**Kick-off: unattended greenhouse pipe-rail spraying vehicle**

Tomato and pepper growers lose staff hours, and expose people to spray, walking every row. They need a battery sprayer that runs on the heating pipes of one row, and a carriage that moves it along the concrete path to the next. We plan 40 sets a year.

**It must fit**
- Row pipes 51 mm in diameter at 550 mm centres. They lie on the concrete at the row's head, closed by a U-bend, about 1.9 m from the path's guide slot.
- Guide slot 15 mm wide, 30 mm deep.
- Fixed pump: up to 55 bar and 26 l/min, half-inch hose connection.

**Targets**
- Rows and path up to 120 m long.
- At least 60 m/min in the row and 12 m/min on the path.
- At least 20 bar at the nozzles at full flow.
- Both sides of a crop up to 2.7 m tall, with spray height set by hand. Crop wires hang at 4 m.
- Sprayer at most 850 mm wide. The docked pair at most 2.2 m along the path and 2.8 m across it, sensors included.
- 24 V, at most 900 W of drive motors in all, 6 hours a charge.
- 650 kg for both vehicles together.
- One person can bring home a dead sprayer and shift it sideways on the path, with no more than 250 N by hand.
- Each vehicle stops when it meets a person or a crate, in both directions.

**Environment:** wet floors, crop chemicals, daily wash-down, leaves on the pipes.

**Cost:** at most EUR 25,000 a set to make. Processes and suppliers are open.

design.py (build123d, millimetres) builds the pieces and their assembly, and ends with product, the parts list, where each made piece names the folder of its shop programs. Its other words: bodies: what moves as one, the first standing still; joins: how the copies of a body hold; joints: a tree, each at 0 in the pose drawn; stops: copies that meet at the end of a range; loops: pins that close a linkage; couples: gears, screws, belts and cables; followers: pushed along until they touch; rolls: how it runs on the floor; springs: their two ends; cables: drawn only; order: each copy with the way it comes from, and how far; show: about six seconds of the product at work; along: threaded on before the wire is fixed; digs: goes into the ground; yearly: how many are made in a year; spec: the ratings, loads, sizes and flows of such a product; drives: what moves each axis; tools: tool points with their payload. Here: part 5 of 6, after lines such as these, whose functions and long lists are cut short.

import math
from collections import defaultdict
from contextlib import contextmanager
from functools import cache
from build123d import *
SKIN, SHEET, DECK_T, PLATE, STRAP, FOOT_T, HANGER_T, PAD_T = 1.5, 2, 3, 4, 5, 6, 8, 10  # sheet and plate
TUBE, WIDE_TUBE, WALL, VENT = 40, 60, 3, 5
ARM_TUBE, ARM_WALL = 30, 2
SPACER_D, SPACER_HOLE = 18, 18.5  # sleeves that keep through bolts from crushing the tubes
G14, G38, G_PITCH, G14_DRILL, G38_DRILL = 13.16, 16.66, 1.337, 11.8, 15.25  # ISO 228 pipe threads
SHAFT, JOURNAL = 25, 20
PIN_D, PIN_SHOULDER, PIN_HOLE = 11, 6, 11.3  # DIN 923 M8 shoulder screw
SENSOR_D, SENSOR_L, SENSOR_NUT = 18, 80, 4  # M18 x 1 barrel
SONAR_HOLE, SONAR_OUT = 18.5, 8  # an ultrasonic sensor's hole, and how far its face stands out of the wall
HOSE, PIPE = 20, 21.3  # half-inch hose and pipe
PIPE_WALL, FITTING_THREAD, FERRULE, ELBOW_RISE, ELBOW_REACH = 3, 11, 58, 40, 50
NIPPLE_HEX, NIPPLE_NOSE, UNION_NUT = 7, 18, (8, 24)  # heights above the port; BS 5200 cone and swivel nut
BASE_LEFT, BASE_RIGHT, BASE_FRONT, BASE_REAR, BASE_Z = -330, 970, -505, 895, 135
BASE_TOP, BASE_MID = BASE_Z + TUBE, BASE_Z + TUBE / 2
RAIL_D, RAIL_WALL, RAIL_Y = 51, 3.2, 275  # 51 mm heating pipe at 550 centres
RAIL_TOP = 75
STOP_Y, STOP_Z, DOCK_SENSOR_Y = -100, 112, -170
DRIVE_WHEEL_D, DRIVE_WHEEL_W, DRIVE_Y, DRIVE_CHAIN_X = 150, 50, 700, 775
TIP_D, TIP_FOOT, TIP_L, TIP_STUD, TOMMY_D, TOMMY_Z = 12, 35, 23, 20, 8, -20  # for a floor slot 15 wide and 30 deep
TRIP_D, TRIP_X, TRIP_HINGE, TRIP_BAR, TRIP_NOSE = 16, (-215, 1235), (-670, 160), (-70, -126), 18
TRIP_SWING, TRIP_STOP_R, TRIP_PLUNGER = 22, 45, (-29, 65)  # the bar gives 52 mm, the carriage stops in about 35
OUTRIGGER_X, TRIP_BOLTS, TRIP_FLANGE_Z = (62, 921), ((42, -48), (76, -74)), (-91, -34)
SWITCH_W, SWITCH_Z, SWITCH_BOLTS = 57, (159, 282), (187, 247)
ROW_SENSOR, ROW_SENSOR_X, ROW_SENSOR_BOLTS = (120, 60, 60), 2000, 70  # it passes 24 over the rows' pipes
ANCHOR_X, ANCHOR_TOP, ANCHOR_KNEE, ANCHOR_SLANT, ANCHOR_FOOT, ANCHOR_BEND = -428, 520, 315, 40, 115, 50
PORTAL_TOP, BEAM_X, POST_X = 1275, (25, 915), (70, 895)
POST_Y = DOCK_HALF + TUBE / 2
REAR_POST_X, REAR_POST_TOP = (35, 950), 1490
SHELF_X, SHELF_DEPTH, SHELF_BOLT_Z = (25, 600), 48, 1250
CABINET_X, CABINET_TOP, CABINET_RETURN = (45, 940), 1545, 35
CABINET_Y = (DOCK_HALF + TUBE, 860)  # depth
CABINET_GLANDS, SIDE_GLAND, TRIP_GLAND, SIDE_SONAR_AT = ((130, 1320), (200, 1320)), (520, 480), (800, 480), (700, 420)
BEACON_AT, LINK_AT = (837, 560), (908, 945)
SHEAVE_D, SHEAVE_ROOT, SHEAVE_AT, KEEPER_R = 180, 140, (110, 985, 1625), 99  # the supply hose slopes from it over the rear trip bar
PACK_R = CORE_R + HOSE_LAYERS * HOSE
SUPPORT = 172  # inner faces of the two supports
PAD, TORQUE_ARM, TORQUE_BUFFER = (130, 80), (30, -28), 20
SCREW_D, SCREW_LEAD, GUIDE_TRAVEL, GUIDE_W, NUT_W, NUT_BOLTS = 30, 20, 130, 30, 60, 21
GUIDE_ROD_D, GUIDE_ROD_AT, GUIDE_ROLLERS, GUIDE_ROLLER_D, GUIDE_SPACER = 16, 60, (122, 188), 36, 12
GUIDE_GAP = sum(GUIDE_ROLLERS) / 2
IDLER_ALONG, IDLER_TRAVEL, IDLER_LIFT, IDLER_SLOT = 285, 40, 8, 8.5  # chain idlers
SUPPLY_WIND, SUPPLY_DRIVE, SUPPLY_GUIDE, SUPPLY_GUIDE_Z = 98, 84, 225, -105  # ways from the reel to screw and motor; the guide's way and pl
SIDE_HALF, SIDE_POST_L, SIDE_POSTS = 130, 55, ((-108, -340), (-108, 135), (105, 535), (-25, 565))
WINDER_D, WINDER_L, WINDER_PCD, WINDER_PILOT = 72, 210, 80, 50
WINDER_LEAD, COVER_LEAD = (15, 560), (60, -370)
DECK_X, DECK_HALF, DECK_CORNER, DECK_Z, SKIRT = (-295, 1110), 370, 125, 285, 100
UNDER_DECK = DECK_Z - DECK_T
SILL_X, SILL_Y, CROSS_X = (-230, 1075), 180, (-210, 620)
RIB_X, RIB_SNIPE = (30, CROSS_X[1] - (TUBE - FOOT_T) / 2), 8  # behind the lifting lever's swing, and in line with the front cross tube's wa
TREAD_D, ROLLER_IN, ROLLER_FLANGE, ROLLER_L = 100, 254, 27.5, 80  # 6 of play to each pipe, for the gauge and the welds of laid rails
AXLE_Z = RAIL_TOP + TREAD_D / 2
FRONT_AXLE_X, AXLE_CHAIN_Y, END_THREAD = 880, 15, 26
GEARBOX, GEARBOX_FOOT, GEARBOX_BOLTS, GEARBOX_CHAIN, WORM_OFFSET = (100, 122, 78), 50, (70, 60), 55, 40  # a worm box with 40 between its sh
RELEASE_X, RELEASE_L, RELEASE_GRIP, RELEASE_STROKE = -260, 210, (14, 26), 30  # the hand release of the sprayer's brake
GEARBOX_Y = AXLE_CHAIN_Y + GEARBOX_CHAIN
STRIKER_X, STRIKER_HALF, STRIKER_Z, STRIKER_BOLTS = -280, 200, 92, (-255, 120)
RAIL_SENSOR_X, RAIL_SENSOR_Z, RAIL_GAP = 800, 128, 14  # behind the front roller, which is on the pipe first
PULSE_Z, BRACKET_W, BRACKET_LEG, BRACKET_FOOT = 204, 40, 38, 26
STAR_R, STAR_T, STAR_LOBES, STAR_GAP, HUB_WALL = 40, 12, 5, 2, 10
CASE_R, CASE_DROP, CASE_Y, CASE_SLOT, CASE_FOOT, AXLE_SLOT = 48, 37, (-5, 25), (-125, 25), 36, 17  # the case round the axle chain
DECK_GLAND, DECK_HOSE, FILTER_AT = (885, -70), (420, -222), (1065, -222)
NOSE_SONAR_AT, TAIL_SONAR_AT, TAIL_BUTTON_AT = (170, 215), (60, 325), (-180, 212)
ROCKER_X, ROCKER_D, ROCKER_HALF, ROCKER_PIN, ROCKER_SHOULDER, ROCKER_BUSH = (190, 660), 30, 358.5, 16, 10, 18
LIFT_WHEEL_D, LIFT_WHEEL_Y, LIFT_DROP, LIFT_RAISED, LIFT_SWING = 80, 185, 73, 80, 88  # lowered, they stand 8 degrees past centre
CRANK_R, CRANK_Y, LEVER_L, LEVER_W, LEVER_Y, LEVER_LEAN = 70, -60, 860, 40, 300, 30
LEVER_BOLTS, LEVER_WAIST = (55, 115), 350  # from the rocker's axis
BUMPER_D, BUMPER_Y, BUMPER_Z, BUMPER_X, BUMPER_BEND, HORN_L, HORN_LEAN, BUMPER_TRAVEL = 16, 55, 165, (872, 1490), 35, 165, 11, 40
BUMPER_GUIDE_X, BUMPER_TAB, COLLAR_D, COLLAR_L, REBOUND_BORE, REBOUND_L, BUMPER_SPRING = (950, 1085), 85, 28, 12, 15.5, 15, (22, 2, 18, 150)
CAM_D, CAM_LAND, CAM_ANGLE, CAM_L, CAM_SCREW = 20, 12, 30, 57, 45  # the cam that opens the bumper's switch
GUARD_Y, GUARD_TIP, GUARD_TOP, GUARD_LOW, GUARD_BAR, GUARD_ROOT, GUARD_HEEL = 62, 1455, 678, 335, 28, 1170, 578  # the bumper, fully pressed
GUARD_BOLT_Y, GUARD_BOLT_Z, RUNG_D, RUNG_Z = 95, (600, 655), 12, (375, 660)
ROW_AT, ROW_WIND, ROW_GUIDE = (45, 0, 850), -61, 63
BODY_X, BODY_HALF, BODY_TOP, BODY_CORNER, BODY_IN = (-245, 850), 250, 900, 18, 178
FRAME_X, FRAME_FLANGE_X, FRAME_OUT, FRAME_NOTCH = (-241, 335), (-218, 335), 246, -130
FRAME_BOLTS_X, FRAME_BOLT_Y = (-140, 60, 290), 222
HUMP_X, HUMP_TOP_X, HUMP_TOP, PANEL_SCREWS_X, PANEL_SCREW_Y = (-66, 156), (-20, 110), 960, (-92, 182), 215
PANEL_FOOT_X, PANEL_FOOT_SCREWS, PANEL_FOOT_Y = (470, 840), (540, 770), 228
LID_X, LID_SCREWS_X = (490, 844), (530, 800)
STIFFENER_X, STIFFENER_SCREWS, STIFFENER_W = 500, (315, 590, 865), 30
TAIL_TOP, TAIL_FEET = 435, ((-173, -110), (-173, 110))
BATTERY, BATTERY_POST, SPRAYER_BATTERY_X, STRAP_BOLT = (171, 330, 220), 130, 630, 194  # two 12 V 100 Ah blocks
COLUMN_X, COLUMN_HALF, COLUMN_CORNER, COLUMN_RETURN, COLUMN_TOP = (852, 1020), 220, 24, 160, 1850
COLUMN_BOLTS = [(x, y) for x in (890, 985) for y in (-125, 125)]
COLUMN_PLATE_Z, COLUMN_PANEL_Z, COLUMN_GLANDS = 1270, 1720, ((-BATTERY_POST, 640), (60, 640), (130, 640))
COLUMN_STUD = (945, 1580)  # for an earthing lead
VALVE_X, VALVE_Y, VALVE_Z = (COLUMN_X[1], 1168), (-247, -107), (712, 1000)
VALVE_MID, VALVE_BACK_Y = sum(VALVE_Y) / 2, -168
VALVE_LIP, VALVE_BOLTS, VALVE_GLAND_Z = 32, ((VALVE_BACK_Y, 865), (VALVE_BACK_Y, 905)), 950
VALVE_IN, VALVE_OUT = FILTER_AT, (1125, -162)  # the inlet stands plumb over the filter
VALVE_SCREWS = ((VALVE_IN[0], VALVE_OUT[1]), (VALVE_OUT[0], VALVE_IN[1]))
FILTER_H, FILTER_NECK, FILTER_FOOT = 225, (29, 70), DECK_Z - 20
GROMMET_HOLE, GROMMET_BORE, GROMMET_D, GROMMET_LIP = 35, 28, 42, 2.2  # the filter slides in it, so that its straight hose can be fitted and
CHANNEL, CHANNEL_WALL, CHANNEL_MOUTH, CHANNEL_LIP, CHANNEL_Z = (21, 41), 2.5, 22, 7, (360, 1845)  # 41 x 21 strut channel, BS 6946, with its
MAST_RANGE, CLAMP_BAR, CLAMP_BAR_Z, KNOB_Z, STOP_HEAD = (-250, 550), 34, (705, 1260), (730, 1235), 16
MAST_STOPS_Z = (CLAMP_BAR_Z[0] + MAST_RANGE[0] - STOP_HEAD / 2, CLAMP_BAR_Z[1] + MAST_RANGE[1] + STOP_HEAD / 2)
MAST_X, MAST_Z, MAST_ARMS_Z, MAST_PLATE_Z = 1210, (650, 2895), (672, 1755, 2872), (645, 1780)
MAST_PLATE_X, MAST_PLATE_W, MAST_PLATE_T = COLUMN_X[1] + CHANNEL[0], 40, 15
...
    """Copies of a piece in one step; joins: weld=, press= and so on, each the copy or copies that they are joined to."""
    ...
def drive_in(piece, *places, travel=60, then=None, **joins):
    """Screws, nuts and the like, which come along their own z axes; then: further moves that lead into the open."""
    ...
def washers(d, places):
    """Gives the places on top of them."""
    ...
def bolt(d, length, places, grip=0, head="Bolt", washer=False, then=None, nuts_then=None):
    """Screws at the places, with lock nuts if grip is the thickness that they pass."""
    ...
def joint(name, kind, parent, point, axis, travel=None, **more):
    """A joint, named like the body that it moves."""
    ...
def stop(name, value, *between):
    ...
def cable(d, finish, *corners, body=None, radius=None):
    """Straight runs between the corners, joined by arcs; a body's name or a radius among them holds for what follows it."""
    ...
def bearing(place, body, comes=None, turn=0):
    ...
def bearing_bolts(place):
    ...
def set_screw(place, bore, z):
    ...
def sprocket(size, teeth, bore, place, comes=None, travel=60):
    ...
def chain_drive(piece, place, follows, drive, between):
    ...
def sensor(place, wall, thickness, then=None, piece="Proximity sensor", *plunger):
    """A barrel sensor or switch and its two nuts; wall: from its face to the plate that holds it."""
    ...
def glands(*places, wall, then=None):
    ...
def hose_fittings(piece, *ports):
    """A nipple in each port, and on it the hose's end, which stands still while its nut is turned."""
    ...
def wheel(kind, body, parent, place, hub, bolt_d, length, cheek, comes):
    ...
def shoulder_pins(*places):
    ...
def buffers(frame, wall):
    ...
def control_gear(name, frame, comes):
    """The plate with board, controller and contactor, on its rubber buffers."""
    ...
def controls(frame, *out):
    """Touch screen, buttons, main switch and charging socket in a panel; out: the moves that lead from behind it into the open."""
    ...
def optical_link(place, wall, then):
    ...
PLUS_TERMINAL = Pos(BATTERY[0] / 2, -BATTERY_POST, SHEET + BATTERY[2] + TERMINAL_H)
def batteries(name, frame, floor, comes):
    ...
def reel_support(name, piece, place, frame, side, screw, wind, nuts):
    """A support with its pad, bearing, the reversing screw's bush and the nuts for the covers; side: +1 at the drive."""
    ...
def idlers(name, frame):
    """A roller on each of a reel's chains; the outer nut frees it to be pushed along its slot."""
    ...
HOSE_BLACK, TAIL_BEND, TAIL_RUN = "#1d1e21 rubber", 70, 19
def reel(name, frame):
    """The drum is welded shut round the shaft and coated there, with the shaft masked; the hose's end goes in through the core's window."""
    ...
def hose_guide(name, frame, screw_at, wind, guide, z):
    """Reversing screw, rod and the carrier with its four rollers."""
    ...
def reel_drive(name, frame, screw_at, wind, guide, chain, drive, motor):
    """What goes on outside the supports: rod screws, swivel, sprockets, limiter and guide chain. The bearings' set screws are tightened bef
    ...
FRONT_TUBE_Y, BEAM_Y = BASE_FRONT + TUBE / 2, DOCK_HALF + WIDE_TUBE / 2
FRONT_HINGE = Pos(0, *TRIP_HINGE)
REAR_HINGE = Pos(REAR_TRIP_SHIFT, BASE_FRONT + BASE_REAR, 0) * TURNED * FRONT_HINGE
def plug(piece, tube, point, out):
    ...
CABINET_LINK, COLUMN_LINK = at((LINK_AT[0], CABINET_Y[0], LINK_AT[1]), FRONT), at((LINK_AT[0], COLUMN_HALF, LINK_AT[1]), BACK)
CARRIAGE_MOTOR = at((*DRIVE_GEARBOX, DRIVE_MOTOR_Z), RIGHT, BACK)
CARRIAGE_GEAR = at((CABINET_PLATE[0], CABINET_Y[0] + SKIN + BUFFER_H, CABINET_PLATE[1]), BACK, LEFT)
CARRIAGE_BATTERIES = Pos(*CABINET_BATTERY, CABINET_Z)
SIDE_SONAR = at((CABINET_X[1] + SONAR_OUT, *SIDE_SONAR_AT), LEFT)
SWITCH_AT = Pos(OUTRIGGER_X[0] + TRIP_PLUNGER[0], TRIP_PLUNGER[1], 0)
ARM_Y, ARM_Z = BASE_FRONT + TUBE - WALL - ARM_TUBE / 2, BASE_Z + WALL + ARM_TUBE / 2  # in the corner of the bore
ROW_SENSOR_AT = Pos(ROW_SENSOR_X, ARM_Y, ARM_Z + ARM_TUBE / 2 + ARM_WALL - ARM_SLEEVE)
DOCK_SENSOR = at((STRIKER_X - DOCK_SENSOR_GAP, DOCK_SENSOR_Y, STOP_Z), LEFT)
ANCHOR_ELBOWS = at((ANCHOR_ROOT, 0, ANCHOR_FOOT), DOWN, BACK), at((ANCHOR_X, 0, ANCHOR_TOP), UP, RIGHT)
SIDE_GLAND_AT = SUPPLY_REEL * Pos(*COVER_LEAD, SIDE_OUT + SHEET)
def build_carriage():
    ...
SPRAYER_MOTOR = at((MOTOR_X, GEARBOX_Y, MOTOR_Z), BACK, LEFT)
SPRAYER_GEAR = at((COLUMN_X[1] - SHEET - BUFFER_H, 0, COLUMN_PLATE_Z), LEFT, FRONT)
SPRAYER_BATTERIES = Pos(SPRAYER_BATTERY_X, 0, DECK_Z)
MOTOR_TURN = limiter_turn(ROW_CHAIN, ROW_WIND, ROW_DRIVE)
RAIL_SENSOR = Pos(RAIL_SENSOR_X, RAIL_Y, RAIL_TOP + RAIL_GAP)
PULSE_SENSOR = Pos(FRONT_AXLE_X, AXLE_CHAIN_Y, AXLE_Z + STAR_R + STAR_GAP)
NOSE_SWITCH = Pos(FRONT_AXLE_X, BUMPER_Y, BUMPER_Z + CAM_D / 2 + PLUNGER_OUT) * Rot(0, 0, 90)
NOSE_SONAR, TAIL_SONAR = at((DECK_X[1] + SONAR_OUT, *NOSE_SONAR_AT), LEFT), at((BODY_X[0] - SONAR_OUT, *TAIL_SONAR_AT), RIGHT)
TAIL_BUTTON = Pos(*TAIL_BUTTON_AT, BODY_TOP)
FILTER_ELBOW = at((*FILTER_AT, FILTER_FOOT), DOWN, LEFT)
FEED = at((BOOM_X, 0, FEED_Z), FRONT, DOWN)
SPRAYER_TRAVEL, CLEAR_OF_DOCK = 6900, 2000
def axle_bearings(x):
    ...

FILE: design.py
def weld_chassis():
    deck = put("Deck", UP, (0, 0, DECK_Z))
    drive_in("Clinch nut M6", *[Pos(*p, DECK_Z) for p in CASE_SCREWS], travel=20, press=deck)
    put("Case cheek", DOWN, (0, CASE_Y[0], 0), (0, CASE_Y[1] + SHEET, 0), weld=deck)
    sills = put("Sill", DOWN, *[(SILL_X[0], y, UNDER_DECK - TUBE / 2) for y in (-SILL_Y, SILL_Y)], weld=deck)
    put("Cross tube", DOWN, *[(x, 0, UNDER_DECK - TUBE / 2) for x in CROSS_X], weld=[deck, *sills])
    for sill, turn in zip(sills, (TURNED, HOME)):
        put("Deck rib", DOWN, *[Pos(x, 0, UNDER_DECK) * turn for x in RIB_X], weld=[deck, sill])
    for k, sill in enumerate(sills):
        put("Axle hanger", DOWN, *[axle_bearings(x)[k] * Pos(0, 0, -PAD_T) for x in (REAR_AXLE_X, FRONT_AXLE_X)], weld=sill)
    put("Bumper guide", DOWN, (0, 0, SILL_BOTTOM), weld=sills)
    put("Rail sensor bracket", DOWN, (RAIL_SENSOR_X, RAIL_Y, RAIL_SENSOR_Z), weld=deck)
    put("Pulse bracket", DOWN, (FRONT_AXLE_X, AXLE_CHAIN_Y, PULSE_Z), weld=deck)
    plates = put("Pivot plate", DOWN, *[Pos(x, 0, AXLE_Z) * turn * Pos(0, DECK_HALF - DECK_T, 0) for x in ROCKER_X for turn in (HOME, TURNED)], weld=deck)
    for sill, y in zip(sills, (-SILL_Y, SILL_Y)):
        for x, out in zip(SILL_X, (LEFT, RIGHT)):
            plug("Tube plug 40x40", sill, (x, y, UNDER_DECK - TUBE / 2), out)
    return deck, plates


def fit_column():
    face = COLUMN_X[1]
    with group("column", UP):
        column = put("Column", UP, HOME)
        put("Column foot", DOWN, (0, 0, DECK_Z), weld=column)
        put("Column cap", UP, (0, 0, COLUMN_TOP), weld=column)
        for y, z in APRON_SCREWS + COLUMN_SCREWS:
            if y:
                drive_in("Clinch nut M6", at((COLUMN_X[0] + SHEET, y, z), RIGHT), travel=20, then=(0, -y, 0), press=column)
        with group("column frame", LEFT):
            seat = put("Column frame", UP, (COLUMN_X[0] - SHEET, 0, 0), weld=column)
            drive_in("Clinch nut M6", *[at((COLUMN_X[0], y, z), RIGHT) for y, z in APRON_SCREWS + COLUMN_SCREWS if not y], travel=20, press=seat)
        put("C-profile", RIGHT, (face, 0, 0), weld=column)
        optical_link(COLUMN_LINK, SHEET, (0, -100, 0))
        bolt(6, 12, [at((COLUMN_STUD[0], -COLUMN_HALF, COLUMN_STUD[1]), FRONT)], SHEET, head="Button screw", nuts_then=(0, 100, 0))
        buffers(SPRAYER_GEAR, SHEET)
        control_gear("sprayer", SPRAYER_GEAR, LEFT)
        with group("valve box", RIGHT):
            tray = put("Valve tray", UP, HOME)
            drive_in("Clinch nut M6", *[at((VALVE_FRONT - SHEET, y, z), LEFT) for y, z in VALVE_COVER_SCREWS], travel=20, press=tray)
            put("Valve block", FRONT, Pos(VALVE_CENTRE) * Pos(0, 0, VALVE_Z[0] + SHEET))
            bolt(6, 12, [Pos(*p, VALVE_Z[0]) * FLIP for p in VALVE_SCREWS], head="Button screw")
            hose_fittings("Hose end", *[Pos(*p, VALVE_Z[0] + SHEET) * FLIP for p in (VALVE_IN, VALVE_OUT)])
        bolt(8, 16, [at((face + SHEET, y, z), RIGHT) for y, z in VALVE_BOLTS], 2 * SHEET, nuts_then=[(0, 100, -100), (-300, 0, 0)])
        glands(at((face + SHEET, VALVE_BACK_Y, VALVE_GLAND_Z), RIGHT), wall=2 * SHEET, then=[(0, 100, 0), (-300, 0, 0)])
        put("Valve cover", RIGHT, HOME)
        bolt(6, 12, [at((VALVE_X[1], y, z), RIGHT) for y, z in VALVE_COVER_SCREWS], head="Button screw")
    bolt(8, 12, [Pos(*p, UNDER_DECK) * FLIP for p in COLUMN_BOLTS])
    glands(Pos(*DECK_GLAND, UNDER_DECK) * FLIP, wall=DECK_T)


def fit_mast():
    stops = [at((COLUMN_X[1] + CHANNEL_WALL, 0, z), RIGHT) for z in MAST_STOPS_Z]
    bolt(10, 16, stops[:1], CHANNEL_WALL + SHEET, head="Cap screw")
    with on("mast"):
        bar = put("Clamp bar", UP, (MAST_PLATE_X - CHANNEL_LIP, 0, 0))
    bolt(10, 16, stops[1:], CHANNEL_WALL + SHEET, head="Cap screw")
    with on("mast"):
        with group("mast", UP):
            mast = put("Mast", UP, (MAST_X, 0, MAST_Z[0]))
            arms = put("Mast arm", LEFT, *[(MAST_PLATE_X + MAST_PLATE_T, 0, z) for z in MAST_ARMS_Z[:2]], weld=mast)
            put("Mast plate", LEFT, (MAST_PLATE_X + MAST_PLATE_T / 2, 0, 0), weld=arms)
            for z in MAST_ARMS_Z:
                arm = put("Boom arm", RIGHT, (MAST_X + ARM_TUBE / 2, 0, z), weld=mast)
                put("Clamp plate", RIGHT, (CLAMP_PLATE_X, 0, z), weld=arm)
            for z, out in zip(MAST_Z, (DOWN, UP)):
                plug("Tube plug 30x30", mast, (MAST_X, 0, z), out)
        drive_in("Star knob", *washers(10, [at((MAST_PLATE_X + MAST_PLATE_T, 0, z), RIGHT) for z in KNOB_Z]), travel=KNOB_STUD + 10)
        put("Pipe clamp half", RIGHT, *[Pos(BOOM_X, 0, z) * TURNED for z in MAST_ARMS_Z])
        with group("boom", RIGHT):
            boom = put("Boom", UP, (BOOM_X, 0, 0))
            for z in sorted([*NOZZLE_Z, FEED_Z]):
                put(*(("Feed boss", UP, FEED) if z == FEED_Z else ("Nozzle boss", UP, at((BOOM_X, 0, z), RIGHT, UP))), weld=boom)
            for z, out in zip(BOOM_Z, (DOWN, UP)):
                drive_in("Boom plug", at((BOOM_X, 0, z), out), weld=boom)
            for side in (-1, 1):
                drive_in("Nozzle", *[at((BOOM_X + side * BOSS_L / 2, 0, z), (side, 0, 0), (0, side, 0)) for z in NOZZLE_Z])
            hose_fittings("Hose elbow", FEED * Pos(0, 0, BOSS_L / 2))
            drive_in("Pressure gauge", FEED * FLIP * Pos(0, 0, BOSS_L / 2))
        put("Pipe clamp half", RIGHT, *[(BOOM_X, 0, z) for z in MAST_ARMS_Z])
        bolt(6, 40, [at((BOOM_X + CLAMP[0] - CLAMP_SEAT, y, z), RIGHT) for z in MAST_ARMS_Z for y, _ in pair(CLAMP_BOLTS)], head="Cap screw")
    with group("plant guard", RIGHT):
        wings = [put("Guard wing left", UP, (COLUMN_X[1], GUARD_Y, 0)), put("Guard wing right", FRONT, (COLUMN_X[1], -GUARD_Y, 0))]
        put("Guard rung", FRONT, *[(RUNG_X, 0, z) for z in RUNG_Z], weld=wings)
    bolt(8, 20, [at((COLUMN_X[1] + FOOT_T, s * GUARD_BOLT_Y, z), RIGHT) for s in (-1, 1) for z in GUARD_BOLT_Z], FOOT_T + SHEET)
    joint("mast", "slide", "sprayer", (MAST_PLATE_X, 0, KNOB_Z[0]), UP, MAST_RANGE, holds_by=[bar, "C-profile-1"])
    for k, value in enumerate(MAST_RANGE, 1):
        stop("mast", value, bar, f"Cap screw M10x16-{k}")


def fit_axle(name, x, turn=0, driven=False):
    """The driven axle has a sprocket where the other has the pulse star."""
    axle = at((x, 0, AXLE_Z), BACK, LEFT) * Rot(0, 0, turn)
    with group(name, DOWN), on(name):
        put("Roller axle", UP, axle)
        put("Key 8x7x40", way(axle, *RIGHT), axle * Pos(0, 0, AXLE_CHAIN_Y - 10), travel=20)
        middle = axle * Pos(0, 0, AXLE_CHAIN_Y) * FLIP
        if driven:
            gear = sprocket("08B", AXLE_CHAIN.teeth[1], SHAFT, middle, travel=FAR)
        else:
            gear = drive_in("Pulse star", middle, travel=FAR)
            set_screw(middle, SHAFT, 0)
        for place, end in zip(axle_bearings(x), (axle * FLIP, axle)):
            with on("sprayer"):
                bearing(place, name, way(place, *DOWN))
            put("Key 6x6x45", way(end, *RIGHT), end * Pos(0, 0, ROLLER_KEY_Y), travel=20)
            roller = put("Rail roller", way(end, *UP), end * Pos(0, 0, ROLLER_OUT) * FLIP)
            bolt(10, 25, [end * Pos(0, 0, ROLLER_OUT)], washer=True)
    for place in axle_bearings(x):
        bearing_bolts(place)
    joint(name, "hinge", "sprayer", axle.position, BACK)
    COUPLES.append({"follows": name, "drive": "sprayer", "between": [roller, "Dock rail-2"], "ratio": math.degrees(2 / TREAD_D), "friction": True})
    return gear


def fit_lifting_gear(deck, plates):
    for plate in plates:
        place = PLACES["Pivot plate"][plates.index(plate)]
        drive_in("Rocker bush", place * at((0, -FOOT_T, 0), FRONT), press=plate)
    lean, cranks = Rot(0, -LIFT_SWING / 2, 0), []
    root = Pos(ROCKER_X[0], LEVER_Y, AXLE_Z) * Rot(0, -LEVER_LEAN, 0)
    for name, x in zip(("rear rocker", "front rocker"), ROCKER_X):
        axis = Pos(x, 0, AXLE_Z)
        legs = [axis * Rot(0, -LIFT_RAISED, 0) * Pos(0, y, 0) for y in (-LIFT_WHEEL_Y, LIFT_WHEEL_Y)]
        with on(name):
            with group(name, DOWN):
                rocker = put("Rocker", UP, axis)
                put("Lift crank", FRONT, axis * lean * Pos(0, CRANK_Y, 0), weld=rocker)
                for k, leg in enumerate(legs, 1):
                    put("Lift cheek", way(leg, *DOWN), *[leg * Pos(s, 0, 0) for s in (-ROCKER_D / 2 - STRAP, ROCKER_D / 2)], weld=rocker)
                if x == ROCKER_X[0]:
                    put("Lever stub", BACK, root, weld=rocker)
                for k, leg in enumerate(legs, 1):
                    wheel("Lifting wheel", f"{name} wheel {k}", name, leg * at((0, 0, -LIFT_DROP), LEFT), ROCKER_D, 10, 55, STRAP, way(leg, *DOWN))
            for end in (FRONT, BACK):
                drive_in("Rocker screw M12", axis * at(Vector(end) * (ROCKER_HALF + ROCKER_SHOULDER), end))
        cranks.append(axis * lean * at((0, CRANK_Y, CRANK_R), FRONT))
        if x == ROCKER_X[0]:
            with on("lift tie"):
                put("Lift tie", [(100, 0, 0), (0, 0, -FAR)], Pos(cranks[0].position) * Pos(0, (STRAP - PIN_SHOULDER) / 2, 0))
        with on(name):
            shoulder_pins(cranks[-1])
    with on("rear rocker"):
        lever = drive_in("Lift lever", root, travel=FAR)
        bolt(10, 16, [root * at((0, -HANGER_T, z), FRONT) for z in LEVER_BOLTS])
        drive_in("Lever grip", root * Pos(0, HANGER_T / 2, LEVER_L - GRIP_L), travel=150, press=lever)
    joint("rear rocker", "hinge", "sprayer", (ROCKER_X[0], 0, AXLE_Z), BACK, (0, LIFT_SWING))
    joint("lift tie", "hinge", "rear rocker", cranks[0].position, BACK)
    joint("front rocker", "hinge", "sprayer", (ROCKER_X[1], 0, AXLE_Z), BACK)
    for value in (0, LIFT_SWING):
        stop("rear rocker", value, lever, deck)
    return {"between": ["lift tie", "front rocker"], "at": xyz(cranks[1].position), "axis": list(BACK)}


def fit_bumper():
    """Its switch lies in the stop loop. It guards the creep to the row's end, where the nose sensor is passed over, and leaves 34 mm for that stop."""
    def on_rods(x):
        return [at((x, y, BUMPER_Z), RIGHT, DOWN) for y in (-BUMPER_Y, BUMPER_Y)]

    def lock(x):
        drive_in("Set screw M6x6", *[p * at((COLLAR_D / 2, 0, COLLAR_L / 2), RIGHT) for p in on_rods(x)], travel=15)

    seat, outer = BUMPER_GUIDE_X[0] + PLATE, BUMPER_GUIDE_X[1] + BUMPER_TRAVEL
    plunger = stand("Bumper switch plunger", NOSE_SWITCH * Pos(0, 0, -PLUNGER_OUT), "bumper plunger")
    sensor(NOSE_SWITCH, PULSE_Z - PLATE - NOSE_SWITCH.position.Z, PLATE, (0, 50, 0), "Bumper switch", plunger)
    sleeve = on_rods(BUMPER_X[0])[1]
    with on("bumper"):
        cam = put("Bumper cam", DOWN, sleeve)
        put("Collar", DOWN, *on_rods(COLLAR_X))
        inside = put("Rebound ring", DOWN, *on_rods(COLLAR_X + COLLAR_L), press="Bumper-1")
    for name, place in zip(put("Bumper spring", DOWN, *on_rods(seat)), on_rods(seat)):
        SPRINGS.append({"copy": name, "from": ["sprayer", xyz(place.position)], "to": ["bumper", xyz(spot(place, 0, 0, COLLAR_X - seat))]})
    with on("bumper"):
        with group("bumper", RIGHT):
            bumper = put("Bumper", UP, (0, 0, BUMPER_Z))
            put("Bumper horn", UP, Pos(BUMPER_X[1], 0, BUMPER_Z) * Rot(0, -HORN_LEAN, 0) * Pos(0, 0, BUMPER_D / 2), weld=bumper)
            outside = put("Collar", LEFT, *on_rods(outer))
            lock(outer)
        lock(COLLAR_X)
        drive_in("Set screw M6x6", sleeve * at((COLLAR_D / 2, 0, CAM_SCREW), RIGHT), travel=15)
    joint("bumper", "slide", "sprayer", (BUMPER_GUIDE_X[1], 0, BUMPER_Z), LEFT, (0, BUMPER_TRAVEL))
    stop("bumper", 0, inside[0], "Bumper guide-1")
    stop("bumper", BUMPER_TRAVEL, outside[0], "Bumper guide-1")
    joint("bumper plunger", "slide", "sprayer", spot(NOSE_SWITCH, 0, 0, -PLUNGER_OUT), UP, (0, PLUNGER_TRAVEL))
    FOLLOWERS.append({"joint": "bumper plunger", "between": [plunger, cam], "toward": -1})

def fit_axle_idler():
    """Its spacer is clamped between the cheeks of the chain case."""
    x, z, _ = axle_idler()
    seat = at((x, CASE_Y[0], z), BACK)
    with group("axle idler", DOWN):
        put("Roller spacer", UP, seat)
        with on("axle idler"):
            drive_in("Guide roller", seat * Pos(0, 0, GUIDE_HALF))
    bolt(8, 50, [seat * Pos(0, 0, -SHEET) * FLIP], washer=True)
    drive_in("Nut M8", *washers(8, [seat * Pos(0, 0, GUIDE_W + SHEET)]))
    joint("axle idler", "hinge", "sprayer", spot(seat, 0, 0, GUIDE_HALF), BACK)


def fit_row_reel():
    """With the gearmotor that turns it and the rear axle."""
    frame, output = ROW_REEL, SPRAYER_MOTOR * Rot(0, 0, MOTOR_TURN)
    with group("sprayer gearmotor", UP):
        fit([stand("Sprayer gearmotor", SPRAYER_MOTOR), stand("Sprayer motor shaft", output, "sprayer motor")], UP)
        with on("sprayer motor"):
            pinion = sprocket("08B", AXLE_CHAIN.teeth[0], JOURNAL, output * Pos(0, 0, -GEARBOX_CHAIN) * FLIP)
    bolt(8, 16, [Pos(*p, UNDER_DECK) * FLIP for p in grid(GEARBOX_BOLTS, (MOTOR_X, GEARBOX_Y))], washer=True)
    joint("sprayer motor", "hinge", "sprayer", output.position, BACK)
    put("Tail plate", UP, (0, 0, DECK_Z))
    bolt(6, 12, [Pos(*p, DECK_Z + SKIN) for p in TAIL_FEET], SKIN + DECK_T, head="Button screw")
    sensor(TAIL_SONAR, SONAR_OUT, SKIN, piece="Ultrasonic sensor")
    near, far = ([Pos(x, side * PANEL_SCREW_Y, FRAME_TOP - PLATE) * FLIP for x in PANEL_SCREWS_X] for side in (-1, 1))
    with group("far frame", BACK):
        reel_support("row", "Far frame", HOME, frame, 1, ROW_SCREW, ROW_WIND, far)
        idlers("row", frame)
    with group("row drum", FRONT):
        reel("row", frame * Rot(0, 0, ROW_WIND))
    with group("row guide", FRONT):
        hose_guide("row", frame, ROW_SCREW, ROW_WIND + WIND_CHAIN.driven(0, 0), ROW_GUIDE, 0)
    with group("near frame", FRONT):
        reel_support("row", "Near frame", HOME, frame, -1, ROW_SCREW, ROW_WIND, near)
    bolt(8, 20, [Pos(x, s * FRAME_BOLT_Y, DECK_Z + PLATE) for x in FRAME_BOLTS_X for s in (-1, 1)], PLATE + DECK_T)
    fit_axle_idler()
    gear = fit_axle("rear axle", REAR_AXLE_X, AXLE_WAY + AXLE_CHAIN.driven(MOTOR_TURN - AXLE_WAY, 0), True)
    chain_drive("Axle chain", SPRAYER_MOTOR * Pos(0, 0, -GEARBOX_CHAIN) * Rot(0, 0, AXLE_WAY), "sprayer motor", "rear axle", [pinion, gear])
    put("Case strip", DOWN, (0, CASE_MID, 0))
    bolt(6, 12, [Pos(*p, UNDER_DECK - SHEET) * FLIP for p in CASE_SCREWS], head="Button screw")
    with group("pinion cover", [(0, 0, 95), (0, -20, 0), (450, 0, 0), (0, 0, FAR)]):
        drive_in("Clinch nut M6", *[Pos(*p, DECK_Z + SKIN) for p in PINION_SCREWS], travel=20, press=put("Pinion cover", UP, (0, 0, DECK_Z)))
    bolt(6, 12, [Pos(*p, UNDER_DECK) * FLIP for p in PINION_SCREWS], head="Button screw")
    place, big, limiter = reel_drive("row", frame, ROW_SCREW, ROW_WIND, ROW_GUIDE, ROW_CHAIN, ROW_DRIVE, "sprayer motor")
    chain_drive("Row reel chain", place, "row reel", "sprayer motor", [big, limiter])


def fit_covers():
    seat, lifted_off = (PANEL_X + SKIN, 0, 0), [(-60, 0, 0), (0, 0, FAR)]
    with group("column apron", lifted_off):
        put("Apron gasket", RIGHT, seat, glue=put("Column apron", UP, (PANEL_X, 0, 0)))
        glands(*[at((PANEL_X, y, z), LEFT) for y, z in COLUMN_GLANDS], wall=SKIN)
    with group("column panel", lifted_off):
        put("Panel gasket", RIGHT, seat, glue=put("Column panel", UP, COLUMN_CONTROLS))
        controls(COLUMN_CONTROLS)
    bolt(6, 12, [at((PANEL_X, y, z), LEFT) for y, z in APRON_SCREWS + COLUMN_SCREWS], head="Button screw")
    batteries("sprayer", SPRAYER_BATTERIES, DECK_T, FRONT)
    for piece, side in (("Near panel", -1), ("Far panel", 1)):
        with group(piece.lower(), [(0, 40 * side, 0), (0, 0, FAR)]):
            panel = put(piece, UP, HOME)
            drive_in("Clinch nut M6", *[Pos(x, side * PANEL_SCREW_Y, BODY_TOP - SKIN) * FLIP for x in LID_SCREWS_X], travel=20, press=panel)
            drive_in("Clinch nut M6", *[Pos(x, side * PANEL_FOOT_Y, DECK_Z + SKIN) for x in PANEL_FOOT_SCREWS], travel=20, press=panel)
            heads = [at((STIFFENER_X, side * BODY_HALF, z), (0, side, 0)) for z in STIFFENER_SCREWS]
            with group(f"{piece.lower()} stiffener", (0, -side, 0)):
                stiffener = put("Panel stiffener", UP, Pos(STIFFENER_X, side * (BODY_HALF - SKIN), STIFFENER_SCREWS[1]) * (HOME if side > 0 else FLIP))
                drive_in("Clinch nut M6", *[p * Pos(0, 0, -2 * SKIN) * FLIP for p in heads], travel=20, press=stiffener)
            bolt(6, 12, heads, head="Button screw")
            if side > 0:
                drive_in("Stop button", TAIL_BUTTON)
                drive_in("Contact block", TAIL_BUTTON * Pos(0, 0, -SKIN) * FLIP, travel=100)
    bolt(6, 12, [Pos(*p, UNDER_DECK) * FLIP for p in PANEL_FEET], head="Button screw")
    put("Chain cap", UP, (0, 0, BODY_TOP))
    put("Lid", [(-50, 0, 0), (0, 0, FAR)], (0, 0, BODY_TOP))
    bolt(6, 12, [Pos(x, s * PANEL_SCREW_Y, BODY_TOP + (SKIN if s > 0 else 0)) for x in PANEL_SCREWS_X for s in (-1, 1)], head="Button screw")
    bolt(6, 12, [Pos(x, s * PANEL_SCREW_Y, BODY_TOP + SKIN) for x in LID_SCREWS_X for s in (-1, 1)], head="Button screw")


def build_sprayer():
    with group("sprayer", RIGHT), on("sprayer"):
        deck, plates = weld_chassis()
        put("Striker", DOWN, (STRIKER_X, 0, UNDER_DECK))
        bolt(8, 20, [Pos(*p, DECK_Z) for p in pair(2 * STRIKER_BOLTS[1], True, (STRIKER_BOLTS[0], 0))], DECK_T + STRAP)
        fit_column()
        drive_in("Filter", Pos(*FILTER_AT, FILTER_FOOT), press=drive_in("Grommet", Pos(*FILTER_AT, DECK_Z), snap=deck))
        hose_fittings("Hose elbow", FILTER_ELBOW)
        hose_fittings("Hose end", Pos(*FILTER_AT, FILTER_FOOT + FILTER_H))
        sensor(NOSE_SONAR, SONAR_OUT, DECK_T, piece="Ultrasonic sensor")
        sensor(RAIL_SENSOR, RAIL_SENSOR_Z - PLATE - RAIL_SENSOR.position.Z, PLATE, piece="Rail sensor")
        sensor(PULSE_SENSOR, PULSE_Z - PLATE - PULSE_SENSOR.position.Z, PLATE, (0, 90, 0))
        fit_mast()
        fit_bumper()
        fit_axle("front axle", FRONT_AXLE_X)
        fit_row_reel()
        loop = fit_lifting_gear(deck, plates)
        fit_covers()
    joint("sprayer", "slide", "carriage", (0, 0, RAIL_TOP), RIGHT, (0, SPRAYER_TRAVEL), comes_out=True, lifts_off=True)
    stop("sprayer", 0, "Striker-1", "Bolt M20x140-1")
    return loop


build_carriage()
LIFT_LOOP = build_sprayer()


# ================================================================ cables and hoses
POWER, CORE, SIGNAL, LONE_LEAD = 6, 2.5, 4.5, 6.5  # 6 mm2 core, 1.5 mm2 core, sheathed signal lead, and one that fills a gland by itself
PLUS, MINUS, GREY, BEIGE = "red plastic", "black plastic", "#2b2c2e plastic", "#d9c7a3 plastic"


def leaving(place, point, run=30, direction=UP):
    """A terminal, and the corner at which its cable first turns."""
    start = spot(place, *point)
    return [start, start + way(place, *direction) * run]


def plug_lead(gear, name, run=30, pole=0):
    _, x, y = PLUGS[name]
    return leaving(gear, (BOARD_AT[0] + x + pole * POLE / 2, BOARD_AT[1] + y, STANDOFF_H + BOARD_T + PLUG_H), run)


def wire(d, finish, start, end, *between, radius=None):
    cable(d, finish, *start, *between, *end[::-1], radius=radius)


def wire_vehicle(gear, panel, cells, motor, link, from_cells=lambda side, x: [], to_motor=lambda side: []):
    """What is wired alike in both. from_cells and to_motor give the corners on the way of each of two cores."""
    def stud(centre, offset, height, run=30):
        return leaving(gear, (centre[0] + offset[0], centre[1] + offset[1], DECK_T + height), run)

    def behind(centre, depth, side=0):
        return leaving(panel, (centre[0] + 11 * side, centre[1], -depth), direction=DOWN)

    def post(x, y):
        return leaving(cells, (x * BATTERY[0] / 2, y * BATTERY_POST, SHEET + BATTERY[2] + TERMINAL_H), 40)

    drive = {name: stud(CONTROLLER_AT, p, CONTROLLER[2]) for name, p in {**CONTROLLER_STUDS, "plug": CONTROLLER_PLUG}.items()}
    fuse, fused = leaving(cells * PLUS_TERMINAL, (FUSE_REACH, 0, FUSE[2]), 40), behind(ISOLATOR_AT, DEVICE_DEPTH, -1)
    switched, live = (stud(CONTACTOR_AT, p, CONTACTOR[2]) for p in pair(CONTACTOR_STUDS))
    wire(POWER, MINUS, post(-1, 1), post(1, 1))
    for side, finish, start, end in ((1, PLUS, fuse, fused), (-1, MINUS, post(-1, -1), drive["minus"])):
        way_there = from_cells(side, start[0].X)
        wire(POWER, finish, start[:1 if way_there else 2], end, *way_there)
        wire(POWER, finish, behind(SOCKET_AT, DEVICE_DEPTH, side), end)
    wire(POWER, PLUS, behind(ISOLATOR_AT, DEVICE_DEPTH, 1), live)
    wire(POWER, PLUS, switched, stud(CONTROLLER_AT, CONTROLLER_STUDS["plus"], CONTROLLER[2], 45))
    for side, name, finish in ((-1, "motor a", PLUS), (1, "motor b", MINUS)):
        wire(POWER, finish, drive[name], leaving(motor, Vector(MOTOR_LEAD) + Vector(0, 0, -8 * side), 40, BACK)[:1 if to_motor(side) else 2], *to_motor(side))
    for pole, run, finish, end in ((-2, 50, PLUS, switched), (0, 30, MINUS, drive["minus"]), (2, 40, PLUS, live)):
        wire(CORE, finish, plug_lead(gear, "supply", run, pole), end)
    wire(SIGNAL, GREY, plug_lead(gear, "coil", 45), stud(CONTACTOR_AT, CONTACTOR_COIL, CONTACTOR[2], 24))
    wire(SIGNAL, GREY, plug_lead(gear, "drive"), drive["plug"])
    wire(SIGNAL, GREY, plug_lead(gear, "screen"), behind((-50, 0), SCREEN_DEPTH))
    for name, plug_name, pole, side in (("Stop button", "stop", -1, 0), ("Start button", "keys", -1, 0), ("Key switch", "keys", 1, -0.5), ("Key switch", "back off", 0, 0.5)):
        wire(SIGNAL, GREY, plug_lead(gear, plug_name, 30, pole), behind(BUTTONS[name], SKIN + DEVICE_DEPTH, side))
    wire(SIGNAL, GREY, plug_lead(gear, "link", 45), leaving(link, ORIGIN, 60, DOWN))


def sensor_lead(place, direction, run):
    return leaving(place, Vector(direction) * 7 + Vector(0, 0, SENSOR_L - 6), run, direction)


def swivel_hose(frame, run):
    return leaving(frame, (-SWIVEL_D / 2 - 4 - FERRULE, 0, SWIVEL_Z - SWIVEL_PORT), run, LEFT)


def elbow_hose(place, run):
    return leaving(place, (ELBOW_REACH, 0, ELBOW_RISE), run, RIGHT)


def wire_carriage():
    gear, front, beam_top = CARRIAGE_GEAR, CABINET_Y[0], BASE_TOP + 4
    wire_vehicle(gear, CABINET_CONTROLS, CARRIAGE_BATTERIES, CARRIAGE_MOTOR, CABINET_LINK)
    for side, name in ((1, "brake"), (-1, "sensor 3")):
        wire(SIGNAL, GREY, plug_lead(gear, name, 50), leaving(CARRIAGE_MOTOR, Vector(MOTOR_LEAD) + Vector(15 * side, 0), 40, BACK))
    wire(SIGNAL, GREY, plug_lead(gear, "out b"), leaving(Pos(*BEACON_AT, CABINET_TOP), ORIGIN, 60, DOWN))
    wire(SIGNAL, GREY, plug_lead(gear, "sensor 4", 60), sensor_lead(SIDE_SONAR, FRONT, 60))
    (x, z), (x2, z2) = CABINET_GLANDS
    in_side = [COVER_LEAD + (190,), (112, -260, 222), (112, 320, 222), (108, 390, 222), (110, 470, 222), (80, 550, 222), WINDER_LEAD + (222,), WINDER_LEAD + (-85,), (*tuple(WINDER_AT)[:2], -85), (*tuple(WINDER_AT)[:2], SUPPORT - WINDER_L)]
    cable(7, BEIGE, *plug_lead(gear, "winder", 50), (x, front + 100, z), 120, (x, front - 150, z), (-40, 150, 1315), (-230, -60, 1370), (-170, -290, 1410),
          spot(SIDE_GLAND_AT, 0, 0, 110), 25, *[spot(SUPPLY_REEL, *p) for p in in_side])
    post = POST_X[1] + TUBE / 2 + 12
    wire(POWER, GREY, leaving(ROW_SENSOR_AT, (-ROW_SENSOR[0] / 2, 0, -20), 120, LEFT), plug_lead(gear, "sensor 1", 45), 900, (1450, ARM_Y, 70), 30, (1010, BASE_FRONT - 10, 125),
         (985, BASE_FRONT - 10, 200), (post, -POST_Y, 260), (post, -POST_Y, PORTAL_TOP + 16), (SHELF_X[1], -POST_Y, PORTAL_TOP + 4), (SHELF_X[1] - 10, 300, PORTAL_TOP + 4),
         (x2, 300, z2), (x2, front + 100, z2))

    def from_switch(hinge):
        """Over the switch, down its outrigger and onto the frame."""
        x, y = OUTRIGGER_X[0] + HANGER_T + 4, TRIP_PLUNGER[1]
        top = leaving(hinge * SWITCH_AT, (0, 0, SWITCH_Z[1] + 14), 25)
        return [*top, *[spot(hinge, *p) for p in ((x + 8, y, SWITCH_Z[1] + 39), (x, y + 15, 30), (x, OUTRIGGER_ROOT + 15, beam_top + PLATE - TRIP_HINGE[1]))]]

    lane = BASE_LEFT + TUBE - 7  # along the end tube's inner edge, past the anchor's stop
    for side, end, start in ((-1, plug_lead(gear, "trip", 50, -1), [*from_switch(FRONT_HINGE), (lane + 2.5, FRONT_TUBE_Y, beam_top)]),
                             (1, plug_lead(gear, "sensor 2", 50), [*sensor_lead(DOCK_SENSOR, BACK, beam_top + 3 - STOP_Z - 7), (lane - 2.5, DOCK_SENSOR_Y + 40, beam_top)])):
        y = SIDE_GLAND[0] + 2.5 * side
        wire(SIGNAL, GREY, start, end, (lane - 2.5 * side, BEAM_Y + 20, beam_top), (-20, y, beam_top + 10), (-20, y, SIDE_GLAND[1]), (CABINET_X[0] + 70, y, SIDE_GLAND[1]))
    outside = CABINET_X[1] + GLAND_H + 30
    wire(LONE_LEAD, GREY, from_switch(REAR_HINGE), plug_lead(gear, "trip", 50, 1), (outside, TRIP_GLAND[0], 240), (outside, *TRIP_GLAND), (CABINET_X[1] - 70, *TRIP_GLAND), radius=20)
    gap, z = SUPPLY_SCREW + polar(GUIDE_GAP, SUPPLY_GUIDE), Vector(0, 0, SUPPLY_GUIDE_Z)
    wrap, rise, fall = (SHEAVE_ROOT + HOSE) // 2 + 1, 20, 75  # degrees from the level at which the hose meets the sheave and leaves it

    def aft(r, angle):
        return Vector(0, *tuple(polar(r, angle))[:2])

    brow = Vector(SHEAVE_AT) + aft(wrap / math.cos(math.radians(fall - rise) / 2), 90 - (rise + fall) / 2)
    landing = brow + aft((brow.Z - HOSE / 2) / math.sin(math.radians(fall)), -fall)
    cable(HOSE, HOSE_BLACK, spot(SUPPLY_REEL, polar(PACK_R + HOSE / 2, 80) + z), "supply guide", *[spot(SUPPLY_REEL, gap + polar(s, 158) + z) for s in (-55, 130)], "carriage",
          brow + aft(230, 180 - rise), wrap, brow, 150, landing, landing + aft(200, 0), radius=150)
    post = REAR_POST_X[0] - TUBE
    cable(HOSE, HOSE_BLACK, *swivel_hose(SUPPLY_REEL, 140), (400, 365, PORTAL_TOP + 14), (post, 365, PORTAL_TOP + 36), (post, POST_Y, 1000),
          (post, POST_Y, 200), (BASE_LEFT - 50, POST_Y, 200), "anchor", *elbow_hose(ANCHOR_ELBOWS[0], 110)[::-1], radius=80)
    level = ANCHOR_TOP + ELBOW_RISE
    cable(HOSE, HOSE_BLACK, "anchor", *elbow_hose(ANCHOR_ELBOWS[1], 60), "row guide", (-260, 0, level), (-200, 0, level), "sprayer", spot(ROW_REEL, polar(PACK_R + HOSE / 2, -80)))


def wire_sprayer():
    gear, riser = SPRAYER_GEAR, COLUMN_X[0] + 70
    (cells_y, cells_z), (motor_y, motor_z), (tail_y, tail_z) = COLUMN_GLANDS
    lead = spot(SPRAYER_MOTOR, *MOTOR_LEAD)
    wire_vehicle(gear, COLUMN_CONTROLS, SPRAYER_BATTERIES, SPRAYER_MOTOR, COLUMN_LINK,
                 lambda side, x: [(x, cells_y, cells_z - 3.2 * side), (riser + 5 * side, cells_y, cells_z - 3.2 * side)],
                 lambda side: [(riser, motor_y - 3.2 * side, motor_z), (lead.X + 100, motor_y - 3.2 * side, motor_z), (lead.X, lead.Y - 8 * side, motor_z)])
    brake, level = spot(SPRAYER_MOTOR, Vector(MOTOR_LEAD) + Vector(-16, 0)), motor_z - 4.3
    wire(SIGNAL, GREY, plug_lead(gear, "brake", 50), [brake, (brake.X, brake.Y, level)], (riser - 10, motor_y, level), (lead.X + 100, motor_y, level))
    low, turn, behind = SILL_BOTTOM - 16, DECK_GLAND[0] - 55, RAIL_SENSOR_X - 37
    starts = {"sensor 1": [*sensor_lead(RAIL_SENSOR, LEFT, 30), (behind, RAIL_Y, low), (behind, DECK_GLAND[1], low)],
              "sensor 2": [*sensor_lead(PULSE_SENSOR, LEFT, 38), (turn + 5, DECK_GLAND[1], low - 6)],
              "trip": [*sensor_lead(NOSE_SWITCH, BACK, 55), (turn - 10, DECK_GLAND[1], low - 12)],
              "sensor 3": [*sensor_lead(NOSE_SONAR, RIGHT, 275), (BUMPER_GUIDE_X[0] - 20, -BUMPER_TAB - 27, NOSE_SONAR_AT[1])]}
    for k, (name, start) in enumerate(starts.items()):
        x, y, _ = Vector(DECK_GLAND) + polar(3.3, 90 * k + 90)
        end = plug_lead(gear, name, 45)
        wire(SIGNAL, GREY, start, end, (x, y, Vector(start[-1]).Z), (x, y, 480), (end[1].X, end[1].Y, 760))
    floor, corner, rise = DECK_Z + 6, (FRAME_X[0] + 8, BODY_HALF - 24), MOTOR_X - RELEASE_X - 20  # the tail's leads lie on the deck, beside the far frame
    button = [*leaving(TAIL_BUTTON, (0, 0, -SKIN - DEVICE_DEPTH), 40, DOWN), (*corner, BODY_TOP - 180), (*corner, floor), (corner[0], SUPPORT - 20, floor)]
    sonar = [*sensor_lead(TAIL_SONAR, RIGHT, 50), (TAIL_FEET[0][0] + 50, SUPPORT - 25, floor)]
    for side, start, end in ((1, button, plug_lead(gear, "stop", 45, 1)), (-1, sonar, plug_lead(gear, "sensor 4", 45))):
        y = tail_y + 2.5 * side
        wire(SIGNAL, GREY, start, end, (rise, start[-1][1], floor), (rise, y, tail_z), (riser, y, tail_z))
    for side, name in ((-1, "out a"), (1, "out b")):
        y = VALVE_BACK_Y + 2.5 * side
        wire(SIGNAL, GREY, [(VALVE_CENTRE.X, y, VALVE_Z[0] + SHEET + VALVE_H + COIL_H), (VALVE_CENTRE.X, y, VALVE_GLAND_Z)], plug_lead(gear, name, 40), (riser, y, VALVE_GLAND_Z))
    foot = elbow_hose(FILTER_ELBOW, 220)
    wire(HOSE, HOSE_BLACK, swivel_hose(ROW_REEL, 100), foot, (DECK_HOSE[0] - 18, DECK_HOSE[1], ROW_AT[2]), (DECK_HOSE[0] - 18, DECK_HOSE[1] - 1, foot[0].Z), radius=75)
    outlet = leaving(Pos(*VALVE_OUT, VALVE_Z[0] + SHEET), (0, 0, -FERRULE), 70, DOWN)
    cable(HOSE, HOSE_BLACK, (*FILTER_AT, FILTER_FOOT + FILTER_H + FERRULE), (*VALVE_IN, VALVE_Z[0] + SHEET - FERRULE))
    loop = (1250, -125, 290), (1470, -105, 290), (BOOM_X, -100, 900)  # over 1800 between the ferrules: at the mast's top it still turns on a radius of 100
    cable(HOSE, HOSE_BLACK, *outlet, *loop[:2], "mast", loop[2], *elbow_hose(FEED * Pos(0, 0, BOSS_L / 2), 250)[::-1])


wire_carriage()
with on("sprayer"):
    wire_sprayer()


# ================================================================ materials, finishes and ratings
STEEL, STRONG_STEEL, THIN_STEEL, STAINLESS = "mild steel S235", "structural steel S355", "steel DC01", "stainless steel 304"
BLACK, TURQUOISE, RED, BARE = "#16171a paint", "#17808f paint", "#c8402f paint", "stainless steel"
MADE = {
    (STEEL, BLACK): "Front tube, Near beam, Far beam, Rear tube, End tube, Strut, Dock rail, Rail hanger, Rail bridge, Rail pad, Ramp hanger, Ramp, Gauge tie, Wheel cheek, Toe guard, Stop plate, Drive hanger, "
                    "Switch outrigger, Stop outrigger, Left post, Right post, Rear post, Front beam, Rear beam, Shelf, Knee, Cabinet floor, Follower plate, Follower sleeve, Sheave arm, Sheave cheek",
    (THIN_STEEL, BLACK): "Cabinet shell, Cabinet sill, Cabinet roof, Cabinet cover, Vent hood, Reel flange, Reel core",
    (STEEL, TURQUOISE): "Sensor arm, Arm sleeve, Reel foot, Reel side, Reel stand, Supply bearing pad, Striker, Guard wing left, Guard wing right, Guard rung, "
                        "Mast, Mast arm, Boom arm, Clamp plate",
    (STRONG_STEEL, TURQUOISE): "Mast plate",
    (THIN_STEEL, TURQUOISE): "Side cover, Oiling cap, Hood, Hood end",
    (THIN_STEEL, RED): "Flap strip",
    (STEEL, RED): "Trip lug, Cam hanger, Trip cam, Stop hanger",
    (STRONG_STEEL, RED): "Trip bar, Rear trip bar",
    (STEEL, "zinc steel"): "Pulse star",
    (STAINLESS, BARE): "Drive axle, Follower rod, Anchor pipe, Anchor pivot, Anchor plate, Reel hub, Reel shaft, Outlet boss, Gooseneck, Row bearing pad, Guide cheek, Guide rod, Deck, Sill, Cross tube, "
                       "Axle hanger, Roller axle, Rail sensor bracket, Pulse bracket, Pivot plate, Rocker, Lift cheek, Lift crank, Lift tie, Lift lever, Bumper guide, Bumper, Bumper horn, "
                       "Far frame, Near frame, Far panel, Near panel, Chain cap, Lid, Tail plate, Battery tray, Battery strap, Column, Column foot, Column cap, Column panel, "
                       "Column apron, Case cheek, Case strip, Pinion cover, Valve tray, Valve cover, Clamp bar, Boom, Nozzle boss, Feed boss, Boom plug, "
                       "Reel spacer, Side roller plate, Lever stub, Bumper cam, Panel stiffener, Column frame, Bumper spring, Trip spring, Deck rib",
    ("steel C45", "blackened steel"): "Slot tip",
    ("PA6", "#e8e4d8 plastic"): "Rail roller",
    ("acetal (POM)", "#e8e4d8 plastic"): "Guide slider, Guide roller, Side roller",
    ("foam", "black rubber"): "Apron gasket, Panel gasket, Cabinet gasket",
    ("rubber EPDM", "#b8402c rubber"): "Sensor flap",
    ("aluminium 5052-H32", "aluminium"): "Control plate",
    ("FR4", "green plastic"): "Control board",
}
PIECES = {name: {"folder": name.lower().replace(" ", "_"), "material": material, "finish": finish} for (material, finish), names in MADE.items() for name in names.split(", ")}
COARSE = {3: 0.5, 4: 0.7, 5: 0.8, 6: 1, 8: 1.25, 10: 1.5, 12: 1.75, 16: 2}


def male(d, start, end, pitch=None):
    return [{"male": True, "d": d, "pitch": pitch or COARSE[d], "from": xyz(start), "to": xyz(end)}]


def female(d, start, end, pitch=None):
    return [{**male(d, start, end, pitch)[0], "male": False}]


def tapped(d, points, z0, z1, pitch=None):
    return [t for p in points for t in female(d, (*tuple(p)[:2], z0), (*tuple(p)[:2], z1), pitch)]


def buy(name, bought, material, finish, grams, threads=None, **more):
    PIECES[name] = {"bought": bought, "material": material, "finish": finish, "grams": grams, **({"threads": threads} if threads else {}), **more}


def hub_thread(bore, z):
    return female(6, (-bore / 2 - HUB_WALL, 0, z), (-bore / 2, 0, z))


PIECES["Slot tip"]["threads"] = male(12, (0, 0, 4), (0, 0, TIP_STUD))
PIECES["Bumper cam"]["threads"] = female(6, (COLLAR_D / 2, 0, CAM_SCREW), (BUMPER_D / 2, 0, CAM_SCREW))
PIECES["Pulse star"]["threads"] = hub_thread(SHAFT, 0)
PIECES["Follower rod"]["threads"] = tapped(12, CENTRE, 0, TIP_STUD + 4)

# Screws without a lock nut go in with medium thread-locking compound, pipe threads with anaerobic sealant
STANDARDS = {"Bolt": "ISO4017", "Button screw": "ISO7380", "Cap screw": "ISO4762", "Pan screw": "ISO7045", "Set screw": "ISO4026", "Nut": "ISO7040",
             "Thin nut": "ISO4035", "Washer": "ISO7089", "Clinch nut": "CLINCH"}
for piece in PLACES:
    kind, _, size = piece.rpartition(" ")
    if kind in STANDARDS:
        PIECES[piece] = {"bought": f"{'ISO4032' if size == 'M20' else STANDARDS[kind]} {size}", "finish": BARE}
PIECES["Standoff"] = {"bought": f"STANDOFF M3x{STANDOFF_H}"}

buy("Follower pin", "slotted spring pin ISO 8752 6 x 40, stainless", "stainless spring steel 301", BARE, 6)
buy("Circlip", "shaft circlip DIN 471 20 x 1.2, groove 19 x 1.3", "stainless spring steel 301", BARE, 1.3)
buy("Grommet", f"rubber grommet for a {GROMMET_HOLE} mm hole, {GROMMET_HOLE} x {GROMMET_BORE}, {DECK_T} mm panel", "rubber EPDM", "black rubber", 6, flexible=True)
buy("Large washer", "large washer ISO 7093 M10, A2", STAINLESS, BARE, 12)
buy("Weld nut M8", "weld nut DIN 929 M8", STEEL, BLACK, 6, tapped(8, CENTRE, 0, WELD_NUT))
buy("Pivot screw M8", "shoulder screw DIN 923 M8, shoulder 11 x 6, zinc plated", "steel C45", "zinc steel", 15, male(8, (0, 0, -PIN_SHOULDER), (0, 0, -PIN_SHOULDER - HANGER_T)))
buy("Rocker screw M12", f"shoulder screw M12, shoulder {ROCKER_PIN} x {ROCKER_SHOULDER}, A2", STAINLESS, BARE, 65, male(12, (0, 0, -ROCKER_SHOULDER), (0, 0, -ROCKER_SHOULDER - 18)))

buy("Coach bolt", f"cup head bolt with short square neck ISO 8678 M8 x {COACH_L}, A2", STAINLESS, BARE, 27, male(8, (0, 0, 22 - COACH_L), (0, 0, -COACH_L)))
buy("Cover post", f"hexagon spacer M6 x {SIDE_POST_L}, female at both ends", STEEL, "zinc steel", 32, tapped(6, CENTRE, 0, 14) + tapped(6, CENTRE, SIDE_POST_L, SIDE_POST_L - 14))
for name, length in (("Roller spacer", GUIDE_W), ("Keeper spacer", TUBE), ("Side spacer", SIDE_ROLLER_L)):
    buy(name, f"spacer sleeve {GUIDE_SPACER} x 8.4 x {length}, A2", STAINLESS, BARE, round(0.46 * length))
buy("Idler spacer", f"spacer sleeve 16 x 8.4 x {IDLER_LIFT}, A2", STAINLESS, BARE, 9)
for length in (TUBE - WALL, TUBE + WIDE_TUBE - WALL):
    buy(f"Tube spacer {length}", f"spacer sleeve {SPACER_D} x 10.5 x {length}", STEEL, "zinc steel", round(1.32 * length))
buy("Key 8x7x40", "parallel key DIN 6885 A 8 x 7 x 40", STAINLESS, BARE, 17)
buy("Key 6x6x22", "parallel key DIN 6885 A 6 x 6 x 22", STAINLESS, BARE, 6)
buy("Key 6x6x45", "parallel key DIN 6885 A 6 x 6 x 45", STAINLESS, BARE, 12)
buy("Collar", "shaft collar DIN 705 A 16, A2", STAINLESS, BARE, 38, female(6, (COLLAR_D / 2, 0, COLLAR_L / 2), (BUMPER_D / 2, 0, COLLAR_L / 2)))
buy("Rebound ring", f"rubber buffer ring 25 x {REBOUND_BORE} x {REBOUND_L}", "rubber EPDM", "black rubber", 5)
buy("Screw bush", "flanged plain bush 20 x 23 x 11.5, PTFE composite", "phosphor bronze", "bronze", 11)
buy("Rocker bush", "flanged plain bush 16 x 18 x 7, PTFE composite", "phosphor bronze", "bronze", 4)
for size in ("30x30", "35x35", "40x40", "60x40"):
    buy(f"Tube plug {size}", f"ribbed tube end plug {size}", "HDPE", "black plastic", 9)
buy("Rubber buffer", "rubber buffer 30 x 20, two M8 holes", "rubber", "black rubber", 35, tapped(8, CENTRE, 0, 9) + tapped(8, CENTRE, BUFFER_H, BUFFER_H - 9))
buy("Torque buffer", "rubber buffer 20 x 20, M6 stud and M6 hole", "rubber", "black rubber", 15, male(6, ORIGIN, (0, 0, 1 - PLATE - PAD_T)) + tapped(6, CENTRE, TORQUE_BUFFER, TORQUE_BUFFER - 9))
buy("C-profile", "plain strut channel 41 x 21 x 2.5, A2, drilled for the two stops", STAINLESS, BARE, 2700)
buy("Star knob", f"star knob 50 with stud M10 x {KNOB_STUD}", "PA6-GF30", "black plastic", 57, male(10, ORIGIN, (0, 0, -KNOB_STUD)))
buy("Lever grip", "flat bar grip 28 x 8", "PVC", "black plastic", 35)
buy("Pipe clamp half", "pipe clamp DIN 3015 for 21.3", "PP", "black plastic", 17)

UNIT = "oval flanged bearing unit UCFT205, shaft 25, M10 bolts 99 apart, with set screws"
buy("Bearing housing", UNIT, "cast iron", "dark grey paint", 535)
buy("Bearing ring", UNIT, "bearing steel 100Cr6", "bright steel", 86, female(6, BEARING_SCREW.position, spot(BEARING_SCREW, 0, 0, -5), 0.75))
buy("Bearing set screw", UNIT, "steel C45", "blackened steel", 1, male(6, ORIGIN, (0, 0, -5), 0.75))
UNIT = "polyurethane wheel 100 x 40, bore 12, stainless ball bearings, 300 kg"
buy("Front wheel", UNIT, "polyurethane", "#2a2220 plastic", 870)
buy("Front wheel bearings", UNIT, "stainless steel 420", BARE, 50)
UNIT = "crowned nylon wheel 80 x 26, bore 10, stainless ball bearings, 150 kg"
buy("Lifting wheel", UNIT, "PA6", "#e8e4d8 plastic", 110)
buy("Lifting wheel bearings", UNIT, "stainless steel 420", BARE, 29)
UNIT = "nylon hose sheave 180 x 38, root 140, bore 10, stainless ball bearings"
buy("Hose sheave", UNIT, "PA6", "black plastic", 520)
buy("Hose sheave bearings", UNIT, "stainless steel 420", BARE, 40)
buy("Drive wheel", "polyurethane drive wheel 150 x 50, bore 25 with keyway, cast iron centre, 500 kg", "polyurethane", "#2a2220 plastic", 2600, hub_thread(SHAFT, DRIVE_WHEEL_W / 2 + 7))
for size, teeth, bore, grams in (("08B", 17, 20, 290), ("08B", 27, 25, 620), ("08B", 15, 25, 240), ("06B", 57, 25, 1050), ("06B", 19, 25, 220), ("06B", 19, 20, 200)):
    buy(f"Sprocket {size} {teeth}T {bore}", f"sprocket {size}-1, {teeth} teeth, hardened, bore {bore} with keyway", "steel C45", "blackened steel", grams, hub_thread(bore, HUB_SCREW_Z))
for name, chain, per_link in (("Carriage chain", DRIVE_CHAIN, 9), ("Axle chain", AXLE_CHAIN, 9), ("Guide chain", WIND_CHAIN, 4), ("Supply reel chain", SUPPLY_CHAIN, 4), ("Row reel chain", ROW_CHAIN, 4)):
    buy(name, f"roller chain {chain.size}-1, {chain.links} pitches", "steel", "dark grey steel", per_link * chain.links)
buy("Torque limiter", "finned multi-disc slip clutch with freewheel, 8 N m, 80 W in continuous slip, sprocket 06B-1 19 teeth, bore 20", "steel C45", "zinc steel", 1050, hub_thread(JOURNAL, LIMITER_SCREW_Z))
FOOT_THREADS = [t for x, z in grid(GEARBOX_BOLTS) for t in female(8, (x, -GEARBOX_FOOT, z), (x, 16 - GEARBOX_FOOT, z))]
UNIT = "worm gear motor 24 V DC 370 W, 3000 rpm, 60:1, with spring-applied brake 24 V 12 W and Hall encoder of 4 pulses a turn"
buy("Carriage gearmotor", UNIT, "aluminium A380", "dark grey paint", 9200, FOOT_THREADS)
buy("Carriage motor shaft", UNIT, "steel C45", "steel", 295)
UNIT = "worm gear motor 24 V DC 370 W, 3000 rpm, 15:1, not self-locking, double output, with spring-applied brake 24 V 12 W and lockable hand release"
buy("Sprayer gearmotor", UNIT, "aluminium A380", "dark grey paint", 9200, FOOT_THREADS)
buy("Sprayer motor shaft", UNIT, "steel C45", "steel", 555)
UNIT = "planetary gear motor 24 V DC 90 W, 3000 rpm, 50:1"
buy("Reel gearmotor", UNIT, "aluminium A380", "black paint", 2900, tapped(6, WINDER_HOLES, 0, -12))
buy("Reel motor shaft", UNIT, "steel C45", "steel", 200)
UNIT = "self-reversing lead screw 30 x 20, stroke 260, with pawl nut"
buy("Reversing screw", UNIT, STAINLESS, BARE, 1900)
buy("Reversing nut", UNIT, "phosphor bronze", "bronze", 650)

# The pump feeds 55 bar: each reel's hose loses 15 at 26 l/min, which leaves 25 at the boom. With the valve shut or the tips blocked it all stands at 55,
# so everything that is wetted, down to the nozzle holders, is rated for 80
UNION_THREAD = tapped(G38, CENTRE, UNION_NUT[0], NIPPLE_NOSE, G_PITCH)
buy("Hose pack", "cord-reinforced spray hose 1/2 inch, 80 bar, 137 m, wound", "rubber NBR", HOSE_BLACK, 36000)
buy("Hose nipple", "double nipple G3/8 with 60 degree cone", STAINLESS, BARE, 42, male(G38, ORIGIN, (0, 0, -FITTING_THREAD), G_PITCH) + male(G38, (0, 0, NIPPLE_HEX), (0, 0, NIPPLE_NOSE), G_PITCH))
buy("Hose end", "crimped hose end 1/2 inch, G3/8 swivel nut with 60 degree cone", STAINLESS, BARE, 105, UNION_THREAD)
